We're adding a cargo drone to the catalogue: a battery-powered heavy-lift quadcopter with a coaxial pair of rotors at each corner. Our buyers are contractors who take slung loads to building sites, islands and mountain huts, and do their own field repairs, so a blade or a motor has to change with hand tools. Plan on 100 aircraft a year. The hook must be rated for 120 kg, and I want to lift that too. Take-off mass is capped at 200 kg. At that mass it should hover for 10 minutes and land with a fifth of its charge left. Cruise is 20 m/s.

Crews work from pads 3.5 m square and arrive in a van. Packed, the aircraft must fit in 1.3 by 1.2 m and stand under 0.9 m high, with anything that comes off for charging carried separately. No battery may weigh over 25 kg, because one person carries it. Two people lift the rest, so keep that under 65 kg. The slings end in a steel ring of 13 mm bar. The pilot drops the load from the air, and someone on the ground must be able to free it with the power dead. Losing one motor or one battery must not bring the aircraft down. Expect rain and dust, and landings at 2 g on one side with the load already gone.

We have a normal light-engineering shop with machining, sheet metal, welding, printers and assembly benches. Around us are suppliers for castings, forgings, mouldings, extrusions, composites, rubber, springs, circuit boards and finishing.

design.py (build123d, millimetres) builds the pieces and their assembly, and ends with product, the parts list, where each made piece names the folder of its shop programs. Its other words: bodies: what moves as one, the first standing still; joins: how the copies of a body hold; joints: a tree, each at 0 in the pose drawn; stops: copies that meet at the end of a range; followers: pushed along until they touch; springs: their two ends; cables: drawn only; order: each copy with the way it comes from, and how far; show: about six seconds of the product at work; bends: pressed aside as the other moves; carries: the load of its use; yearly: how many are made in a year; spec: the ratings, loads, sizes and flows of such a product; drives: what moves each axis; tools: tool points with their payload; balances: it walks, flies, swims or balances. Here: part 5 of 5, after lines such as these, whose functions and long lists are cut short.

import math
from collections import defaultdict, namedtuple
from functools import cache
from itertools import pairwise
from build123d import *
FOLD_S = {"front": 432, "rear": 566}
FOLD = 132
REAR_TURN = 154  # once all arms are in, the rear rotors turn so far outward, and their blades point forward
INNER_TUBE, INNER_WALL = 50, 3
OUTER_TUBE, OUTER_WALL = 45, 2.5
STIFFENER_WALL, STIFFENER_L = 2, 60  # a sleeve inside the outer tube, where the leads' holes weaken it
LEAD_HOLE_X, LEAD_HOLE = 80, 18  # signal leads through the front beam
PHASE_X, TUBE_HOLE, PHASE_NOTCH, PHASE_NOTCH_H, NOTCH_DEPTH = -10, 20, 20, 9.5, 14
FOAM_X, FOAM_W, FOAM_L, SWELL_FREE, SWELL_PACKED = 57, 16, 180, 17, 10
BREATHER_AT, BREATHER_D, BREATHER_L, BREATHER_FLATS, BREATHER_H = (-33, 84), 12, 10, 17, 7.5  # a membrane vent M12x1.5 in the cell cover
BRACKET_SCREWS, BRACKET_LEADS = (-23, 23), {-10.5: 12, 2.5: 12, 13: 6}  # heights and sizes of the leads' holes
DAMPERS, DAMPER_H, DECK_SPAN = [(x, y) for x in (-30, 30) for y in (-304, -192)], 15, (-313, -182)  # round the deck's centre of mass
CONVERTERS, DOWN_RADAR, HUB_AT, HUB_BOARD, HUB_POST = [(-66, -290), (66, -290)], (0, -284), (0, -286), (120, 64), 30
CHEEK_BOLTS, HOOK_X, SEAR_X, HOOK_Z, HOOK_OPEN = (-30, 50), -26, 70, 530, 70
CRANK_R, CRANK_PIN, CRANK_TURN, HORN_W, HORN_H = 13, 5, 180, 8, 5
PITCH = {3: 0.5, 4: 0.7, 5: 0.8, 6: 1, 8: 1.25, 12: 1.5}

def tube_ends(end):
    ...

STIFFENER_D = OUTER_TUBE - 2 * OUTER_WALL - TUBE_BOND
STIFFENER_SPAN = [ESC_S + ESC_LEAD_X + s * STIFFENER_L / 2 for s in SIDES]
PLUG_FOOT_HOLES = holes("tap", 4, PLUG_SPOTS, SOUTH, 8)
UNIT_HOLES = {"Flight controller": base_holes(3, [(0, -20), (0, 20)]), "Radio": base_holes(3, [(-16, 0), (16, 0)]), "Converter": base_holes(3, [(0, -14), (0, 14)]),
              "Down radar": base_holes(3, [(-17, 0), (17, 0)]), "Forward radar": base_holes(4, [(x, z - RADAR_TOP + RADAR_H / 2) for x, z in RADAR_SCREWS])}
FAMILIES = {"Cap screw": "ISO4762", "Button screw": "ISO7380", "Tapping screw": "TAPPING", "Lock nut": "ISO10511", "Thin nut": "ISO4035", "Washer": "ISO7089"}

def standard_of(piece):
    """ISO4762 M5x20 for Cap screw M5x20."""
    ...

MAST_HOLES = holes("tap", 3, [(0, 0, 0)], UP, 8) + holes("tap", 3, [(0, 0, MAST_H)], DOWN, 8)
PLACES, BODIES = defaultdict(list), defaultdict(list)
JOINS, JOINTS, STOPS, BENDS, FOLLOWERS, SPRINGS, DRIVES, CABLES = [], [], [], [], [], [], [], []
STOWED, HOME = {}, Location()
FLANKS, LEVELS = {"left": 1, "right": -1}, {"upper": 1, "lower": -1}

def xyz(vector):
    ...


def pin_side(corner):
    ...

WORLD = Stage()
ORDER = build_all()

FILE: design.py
# ================================================================ product
ALLOY, STRONG_ALLOY, BLACK, NYLON = "aluminium 6061-T6", "aluminium 7075-T6", "#1b1b1d anodised aluminium", "#1c1c1e plastic"
MADE = {
    (ALLOY, BLACK): ["Cargo beam", "Brace", "Skid", "Stator base", "Rotor cap", "Heat sink", "Bracket", "Mirrored bracket", "Rear bracket", "Mirrored rear bracket", "Side beam", "Front beam", "Rear beam", "Leg plate", "Leg socket"],
    (STRONG_ALLOY, BLACK): ["Gusset", "Arm root", "Inner hinge", "Outer hinge", "Lever", "Motor mount", "Blade hub", "Blade eye", "Clamp cover", "Cheek"],
    ("aluminium 6063-T6", "#46464a anodised aluminium"): ["Battery case"],
    ("aluminium 5052-H32", "aluminium"): ["Nose frame", "Deck", "Deck carrier"],
    ("stainless steel 304", "stainless steel"): ["Pivot sleeve", "Hook bush", "Beam sleeve", "Screw plate"],
    ("stainless steel 420", "stainless steel"): ["Hinge pin", "Hook", "Sear"],
    ("alloy steel 42CrMo4", "blackened steel"): ["Shaft"],
    ("copper", "tin-plated copper"): ["Bus bar"],
    ("carbon-epoxy", "#18181b plastic"): ["Upper blade", "Lower blade"],  # with glass cloth between the carbon and the eye
    ("PA12", NYLON): ["Tee", "Stowage clip", "Clip strap", "Duct", "Bus holder", "Bus cover", "Sensor housing", "Fold liner", "Nose floor", "Mirrored nose floor"],
    ("PC-ABS V0", NYLON): ["Controller lid"],
    ("PA6-GF30 V0", "#58585c plastic"): ["Battery cap", "Battery base"],
    (ALLOY, "#58585c anodised aluminium"): ["Handle"],
    ("ASA", "#a9b8e0 paint"): ["Hood"],
    ("PA12", "#a9b8e0 paint"): ["Chin"],
    ("PC V0", NYLON): ["Side guard", "End guard"],
    ("silicone", "grey silicone"): ["Thermal pad", "Pack seal"],  # filled to 3 W/mK, and no stiffer than 1 MPa
    ("foam", "black foam"): ["Lid foam", "Hood seal", "Base seal"],  # closed-cell EPDM with a sticky face
    ("FR4", "green"): ["Controller board", "Hub board"],
    (ALLOY, "aluminium"): ["Bearing spacer", "Cell cover"],
    ("stainless steel 304", "bright steel"): ["Release lever", "Release spring"]}


def thread(male, d, start, end, pitch=None):
    return {"male": male, "d": d, "pitch": pitch or PITCH[d], "from": xyz(start), "to": xyz(end)}


def tapped(bores):
    return [thread(False, b.d, b.at, b.at + b.way * b.depth) for b in bores if b.kind == "tap"]


def bought(name, material, finish, grams, threads=()):
    return {"bought": name, "material": material, "finish": finish, "grams": grams, **({"threads": list(threads)} if threads else {})}


def bought_tube(d, wall, stations):
    length = stations[1] - stations[0]
    return bought(f"roll-wrapped carbon tube {d} x {d - 2 * wall:g} x {length:g}, ends ground h9, drilled to order", "carbon-epoxy", "#18181b plastic", round(math.pi * (d - wall) * wall * length * 1.55e-3))


def bought_standoff(d, length, grams):
    threads = [thread(True, d, (0, 0, -0.75), (0, 0, -6)), thread(False, d, (0, 0, length), (0, 0, length - 7))]
    return bought(f"brass pillar M{d} x {length}, male and female", "brass", "brass", grams, threads)


STATOR = "frameless outrunner motor kit 133 x 25, 36N42P, 36 rpm/V, 100 V, 8 kW"
DETENT_UNIT, PLUNGER_UNIT = "ball plunger M6 x 14, slot, steel, strong spring, 19 to 28 N", "index plunger M12x1.5, pin 6 with a coned nose, travel 6, no rest position"
CATCH_UNIT = "mini index plunger M6, pin 3 with a coned nose, travel 3.5, 4 to 12 N, no rest position"
SERVO_UNIT, DAMPER_UNIT = "digital servo 40 x 20, metal gears, 7.4 V, 270 deg, 3.2 N m", "silicone gel mount 15 x 15 M4, 1 N/mm, stud 10 mm and tapped hole"
CELL_UNIT = "lithium pouch cell stack 24S 88.8 V 41 Ah, 15 C, in a shrink sleeve, with thermistors"
PLUG_UNIT = "blade battery plug 2 x 400 A, 600 A peak, with 4 signal pins, finger-safe, on a floating mount"
BRIGHT = ("Button screw M5x10", "Button screw M5x8", "Button screw M6x10", "Button screw M3x6", "Cap screw M6x16")
BOUGHT = {
    **{f"{end.title()} inner tube": bought_tube(INNER_TUBE, INNER_WALL, tube_ends(end)[0]) for end in FOLD_S},
    **{f"{end.title()} outer tube": bought_tube(OUTER_TUBE, OUTER_WALL, tube_ends(end)[1]) for end in FOLD_S},
    "Tube sleeve": bought_tube(STIFFENER_D, STIFFENER_WALL, STIFFENER_SPAN),
    "Stator core": bought(STATOR, "electrical steel", "dark grey steel", 720),
    "Stator winding": bought(STATOR, "copper", "#2a2220 paint", 530),
    "Magnet ring": bought(STATOR, "steel with NdFeB magnets", "#1b1b1d paint", 505),
    "Bearing outer ring": {"bought": "BEARING 6003"},
    "Bearing inner ring": {"bought": "BEARING 6003"},
    "Shaft circlip": bought("shaft circlip DIN 471 17 x 1, groove 16.2 x 1.1", "spring steel", "blackened spring steel", 0.83),
    "Pin circlip": bought("shaft circlip DIN 471 12 x 1, groove 11.5 x 1.1", "spring steel", "blackened spring steel", 0.45),
    "Latch circlip": bought("shaft circlip DIN 471 8 x 0.8, groove 7.6 x 0.9", "spring steel", "blackened spring steel", 0.2),
    "Frame dowel": bought("hardened dowel pin 6 m6 x 10, stainless, ISO 8734", "hardened stainless steel", "ground steel", 2.2),
    "Stop shim": bought("shim ring DIN 988 8 x 14 x 0.5, chosen from 0.3 to 0.8", "stainless steel", "stainless steel", 0.4),
    "Pivot washer": bought("PTFE washer 14.2 x 32 x 1", "PTFE", NYLON, 1.4),
    "Thrust washer": bought("hardened thrust washer 14.2 x 32 x 1", "hardened stainless steel", "blackened steel", 5.1),
    "Pivot spring": bought("disc spring DIN 2093 C 28 x 14.2 x 0.8, 1.8 free and 1.3 fitted, 680 N", "stainless spring steel", "blackened steel", 2.9),
    "Hinge bush": bought("flanged bush 12 x 14 x 15, flange 20, solid aluminium bronze, greased", "aluminium bronze", "bronze", 5.9),
    "Latch pin": bought("headed pin 8 x 41 with circlip groove, hardened and ground", "hardened stainless steel, 52 HRC", "ground steel", 17.6),
    "Detent body": bought(DETENT_UNIT, "mild steel", "blackened steel", 2.36, [thread(True, 6, (0, 0, -14), (0, 0, 0))]),
    "Detent ball": bought(DETENT_UNIT, "hardened steel", "hardened steel", 0.18),
    "Detent seat": bought("drill bush DIN 179 3.2 x 6 x 12, hardened", "hardened steel, 62 HRC", "ground steel", 1.9),
    "Catch seat": bought("drill bush DIN 179 3.3 x 6 x 12, hardened", "hardened steel, 62 HRC", "ground steel", 1.9),
    "Catch body": bought(CATCH_UNIT, "stainless steel", "blackened steel", 2.7, [thread(True, 6, (0, 0, 0), (0, 0, 10))]),
    "Catch pin": bought(CATCH_UNIT, "hardened stainless steel pin, with a pa6 knob", "black", 1.8),
    "Lock switch": bought("sealed Hall switch 5 x 9, 3.3 V, open drain, three-core lead, on within 1.5 mm of its magnet", "PBT", "black plastic", 0.4),
    "Lock magnet": bought("disc magnet 4 x 2, nickel-plated", "NdFeB", "nickel", 0.19),
    "Clip cord": bought("rubber cord 8 x 28, 70 shore a", "rubber NBR", "black rubber", 1.7),
    "Plunger body": bought(PLUNGER_UNIT, "zinc steel", "blackened steel", 16, [thread(True, 12, (0, 0, -1), (0, 0, -20))]),
    "Plunger pin": bought(PLUNGER_UNIT, "steel pin, blackened, with a pa6 knob", "black", 16),
    "Servo case": bought(SERVO_UNIT, "pa6, glass-filled", "black plastic", 63.8),
    "Servo output": bought(SERVO_UNIT, "steel", "zinc steel", 7),
    "Damper foot": bought(DAMPER_UNIT, "zinc steel", "zinc steel", 2.9, [thread(True, 4, (0, 0, 0), (0, 0, -10))]),
    "Damper rubber": bought(DAMPER_UNIT, "silicone gel", "blue silicone", 2.1),
    "Damper head": bought(DAMPER_UNIT, "zinc steel", "zinc steel", 2.3, [thread(False, 4, (0, 0, DAMPER_H), (0, 0, DAMPER_H - 4))]),
    "Hub standoff": bought_standoff(3, HUB_POST, 6.5),
    "Release post": bought("grooved spring anchor post M4, 6 x 22", "stainless steel", "stainless steel", 5.7, [thread(True, 4, (0, 0, 0), (0, 0, -4.5))]),
    "Sear bush": bought("flanged composite bush 10 x 12 x 7, flange 18", "mild steel strip with sintered bronze and PTFE lining", "tin-plated steel", 2.8),
    "Sear circlip": bought("shaft circlip DIN 471 10 x 1, groove 9.6 x 1.1", "spring steel", "blackened spring steel", 0.34),
    "Mast": bought("brass pillar M3 x 35, tapped at both ends", "brass", "brass", 7, tapped(MAST_HOLES)),
    **{f"Liner {d}": bought(f"nylon tube {d} x 0.8, cut to length", "PA6", "black plastic", round(0.09 * d, 1)) for d in (LEAD_HOLE, *BRACKET_LEADS.values())},
    **{name: bought(f"nylon tube {TUBE_HOLE} x 0.8, cut to length", "PA6", "black plastic", grams) for name, grams in (("Sink liner", 1.8), ("Tube liner", 0.5))},
    "Lead grip": bought("slit cable gland insert 40 x 12, seven holes", "rubber EPDM", "black rubber", 15),
    "Lead bung": bought("slit cable gland insert 16 x 12, eight holes, shut by a skin where unused", "rubber EPDM", "black rubber", 2),
    "Wrap collar": bought("slit snap-in grommet 30 x 23.5 x 9", "rubber EPDM", "black rubber", 4),
    "Lead grommet": bought("sealing grommet 12 x 10 x 2", "rubber EPDM", "black rubber", 0.3),
    "Signal grommet": bought("sealing grommet 5 x 3 x 4", "rubber EPDM", "black rubber", 0.1),
    "Breather": bought("screw-in pressure vent M12x1.5, ePTFE membrane, with O-ring, IP68, 450 ml/min at 70 mbar", "PA66", "black plastic", 2.5, [thread(True, BREATHER_D, (0, 0, 0), (0, 0, -BREATHER_L))]),
    "Drain plug": bought("snap-in blanking plug 5 x 2", "rubber EPDM", "black rubber", 0.1),
    "Arm fuse": bought("sealed terminal fuse block M5, two links 125 A 125 V DC, screw clamps for 10 mm2", "PA66 and copper", "black plastic", 24),
    "Capacitor bank": bought("capacitor bank 25 x 22 uF 125 V polymer and 2 x 220 uF 160 V, 45 A ripple, on copper legs", "aluminium and copper", "black plastic", 70),
    "Fuse holder": bought("sealed fuse holder with fuse 5 A 125 V DC", "PA66", "black plastic", 8),
    "Cell pad": bought("self-adhesive foam strip 16 x 180, 19 free and 13.5 fitted", "foam EVA", "black foam", 4),
    "Cell stack": bought(CELL_UNIT, "lithium polymer cells", "silver foil", 16650),
    "Cell wrap": bought(CELL_UNIT, "PVC", "blue plastic", 117),
    "Swell pad": bought(f"self-adhesive foam sheet 127 x 238, {SWELL_FREE} free and 12.2 fitted, vacuum-packed to {SWELL_PACKED} for fitting", "foam PU, microcellular, V0", "black foam", 105),
    "Battery manager": bought("battery management board 24S 350 A, 600 A peak, 0.5 milliohm, aluminium core, coated, with protection, fuse, precharge switch, plug interlock and CAN", "FR4 on aluminium", "green", 210),
    "Power switch": bought("sealed push button 12 mm with charge lamp, 24 V 2 A", "brass", "black plastic", 9, [thread(True, 12, (0, 0, 0), (0, 0, -12), 1)]),
    "Battery socket": bought("blade battery socket 2 x 400 A, 600 A peak, with 4 signal pins, finger-safe", "PA66 and silver-plated copper", "black plastic", 60),
    "Battery plug": bought(PLUG_UNIT, "PA66 and silver-plated copper", "black plastic", 55),
    "Plug rubber": bought(PLUG_UNIT, "rubber EPDM, 40 shore a", "black rubber", 2.2),
    "Plug foot": bought(PLUG_UNIT, "zinc steel", "zinc steel", 7, tapped(PLUG_FOOT_HOLES)),
    "Lug": bought("tubular cable lug 35 mm2, M5", "copper", "tin-plated copper", 14),
    "Flight controller": bought("flight controller with IMU, barometer, two CAN ports and nine pulse outputs, 12 V 3 W", "aluminium", BLACK, 70, tapped(UNIT_HOLES["Flight controller"])),
    "Radio": bought("data and video radio 30 km, 12 V 8 W", "aluminium", BLACK, 60, tapped(UNIT_HOLES["Radio"])),
    "Converter": bought("DC-DC converter 36 to 110 V in, 12 V 5 A out, potted, with input fuse", "aluminium", BLACK, 75, tapped(UNIT_HOLES["Converter"])),
    "Down radar": bought("radar altimeter 24 GHz, CAN, 12 V 1.5 W", "PC", "black plastic", 40, tapped(UNIT_HOLES["Down radar"])),
    "Forward radar": bought("obstacle radar 77 GHz, CAN, 12 V 2.5 W", "PC", "#232326 plastic", 120, tapped(UNIT_HOLES["Forward radar"])),
    "Camera": bought("pilot's camera 1080p, 12 V 2 W", "aluminium and glass", "black", 25),
    "Satellite receiver": bought("RTK GNSS receiver that takes the heading from two antennas, CAN, 12 V 1.5 W", "PC", "black plastic", 48),
    "Antenna": bought("helical GNSS antenna L1/L2/L5 with a 2.4 GHz element, two leads, M12 x 1 stud", "ASA and brass", "#c3cdea plastic", 55, [thread(True, 12, (0, 0, 0), (0, 0, -18), 1)]),
    "Stop switch": bought("latching stop switch 12 mm, two poles, normally closed, 24 V 2 A", "brass", "red plastic", 9, [thread(True, 12, (0, 0, 0), (0, 0, -12), 1)]),
    **{piece: {"bought": standard_of(piece), "finish": "zinc steel" if piece in BRIGHT else "blackened steel"} for piece in PLACES if piece.rsplit(" ", 1)[0] in FAMILIES}}

ROTORS = [drive["joint"] for drive in DRIVES if "rotor" in drive["joint"]]


def spun(turns):
    return {rotor: 360 * turns for rotor in ROTORS}


def stowed(*words):
    return {joint: value + 1800 * (joint in ROTORS) for joint, value in STOWED.items() if any(word in joint for word in words)}


product = {
    "name": "Heavy-lift coaxial quadcopter",
    "yearly": 100,
    "pieces": {**{piece: {"folder": piece.lower().replace(" ", "_"), "material": material, "finish": finish} for (material, finish), pieces in MADE.items() for piece in pieces}, **BOUGHT},
    "bodies": dict(BODIES),
    "joins": JOINS,  # every screw in a metal thread without a lock nut also gets threadlocker, which seals it; sealant fills the seams round the nose frame and the sensor housing
    "joints": JOINTS,
    "stops": STOPS,
    "bends": BENDS,
    "followers": FOLLOWERS,
    "springs": SPRINGS,
    "drives": DRIVES,  # by estimate, the rotors lift 200 kg at 2040 rpm and 15 N m, and 360 kg at 2750 rpm and 28 N m
    "tools": [{"on": "Hook-1", "at": [0, 0, HOOK_Z + 8], "payload_kg": 120}],  # the hook's rating; with both packs, the 200 kg take-off mass leaves about 100 kg
    "carries": [{"on": ["Hook-1"], "newtons": 1200}],
    "balances": True,
    # Main rail, 88.8 V (100.8 V full), 325 A in loaded hover, 890 A at full thrust: two packs in parallel, each through its fused management board, socket, plug and 35 mm2 leads to the bus bars.
    #   A pack is live only while its button is on and its plug's interlock pin is grounded. One pack alone bears the hover.
    #   Eight motors: each from its own controller board (72 A a phase, 150 A peak, with shunt, trip and fuse) by three 6 mm2 leads; each board from the bars by two 10 mm2 leads,
    #   the plus one behind its own 125 A link on the bar. No brakes, encoders or fans.
    # 12 V rails A and B, which nowhere meet: each has a 5 A converter, fed from the bars through a 5 A fuse, a flight controller, and a pole of the stop switch. Either alone flies the aircraft.
    #   A, 0.6 A and 3.4 A peak, also feeds satellite receiver, down radar, service plug and release; B, 1.3 A, radio, camera and forward radar. Each branch has its fuse.
    # 7.4 V rail, 3 A and 4 A peak: the hub board's fused 5 A converter, for the release servo, by a 10 A plug; its pulse comes from either flight controller.
    # Each controller board has a shielded lead of its own with its throttle pulse from either flight controller, its enable line through its own resistor from each rail, and the drives' CAN as a second throttle path.
    #   That bus runs at 250 kbit/s, with 470 ohm on each board. Packs, sensors and radio are on the other CAN.
    # The stop switch has two poles on two leads, one from each converter. Only when both open do the enable lines fall, which shuts all gate drivers off. With rotors turning, the pilot stops them by radio.
    # Each arm's lock switch, 3.3 V and 3 mA, is wired to its upper controller board, which reports it by CAN. The flight controllers don't arm until all four are on and both packs are live.
    # The minus leads of an arm's two controller boards share one lug, and each converter's thin leads share a pack's
    # The plugs on the leads' ends, the bullet connectors in the phase leads and the gel in the boards' plugs aren't drawn
    "cables": CABLES,
    "order": ORDER,
    "show": [
        {"move": spun(2), "seconds": 1.2, "steady": True},
        {"move": {**spun(3), "release": CRANK_TURN}, "seconds": 0.6, "steady": True},
        {"move": {**spun(4), "hook": HOOK_OPEN}, "seconds": 0.6, "steady": True},
        {"move": {**stowed("rotor", "plunger", "catch"), "hook": 0}, "seconds": 1},
        {"move": {**stowed("blade", "lever", "battery"), "release": 0}, "seconds": 1},
        *[{"move": {f"{end} {flank} {joint}": value for flank in FLANKS for joint, value in (("fold", FOLD), ("catch", 0))}, "seconds": 1} for end in FOLD_S],
        {"move": {f"rear {flank} {deck} rotor": STOWED[f"rear {flank} {deck} rotor"] + 1800 - level * pin_side(f"rear {flank}") * REAR_TURN for flank in FLANKS for deck, level in LEVELS.items()}, "seconds": 1}],
    "spec": {"grams": 97000,  # ready to fly: an estimate from the 200 kg take-off mass and the payload
             "volts": 88.8, "watts": 29000}}
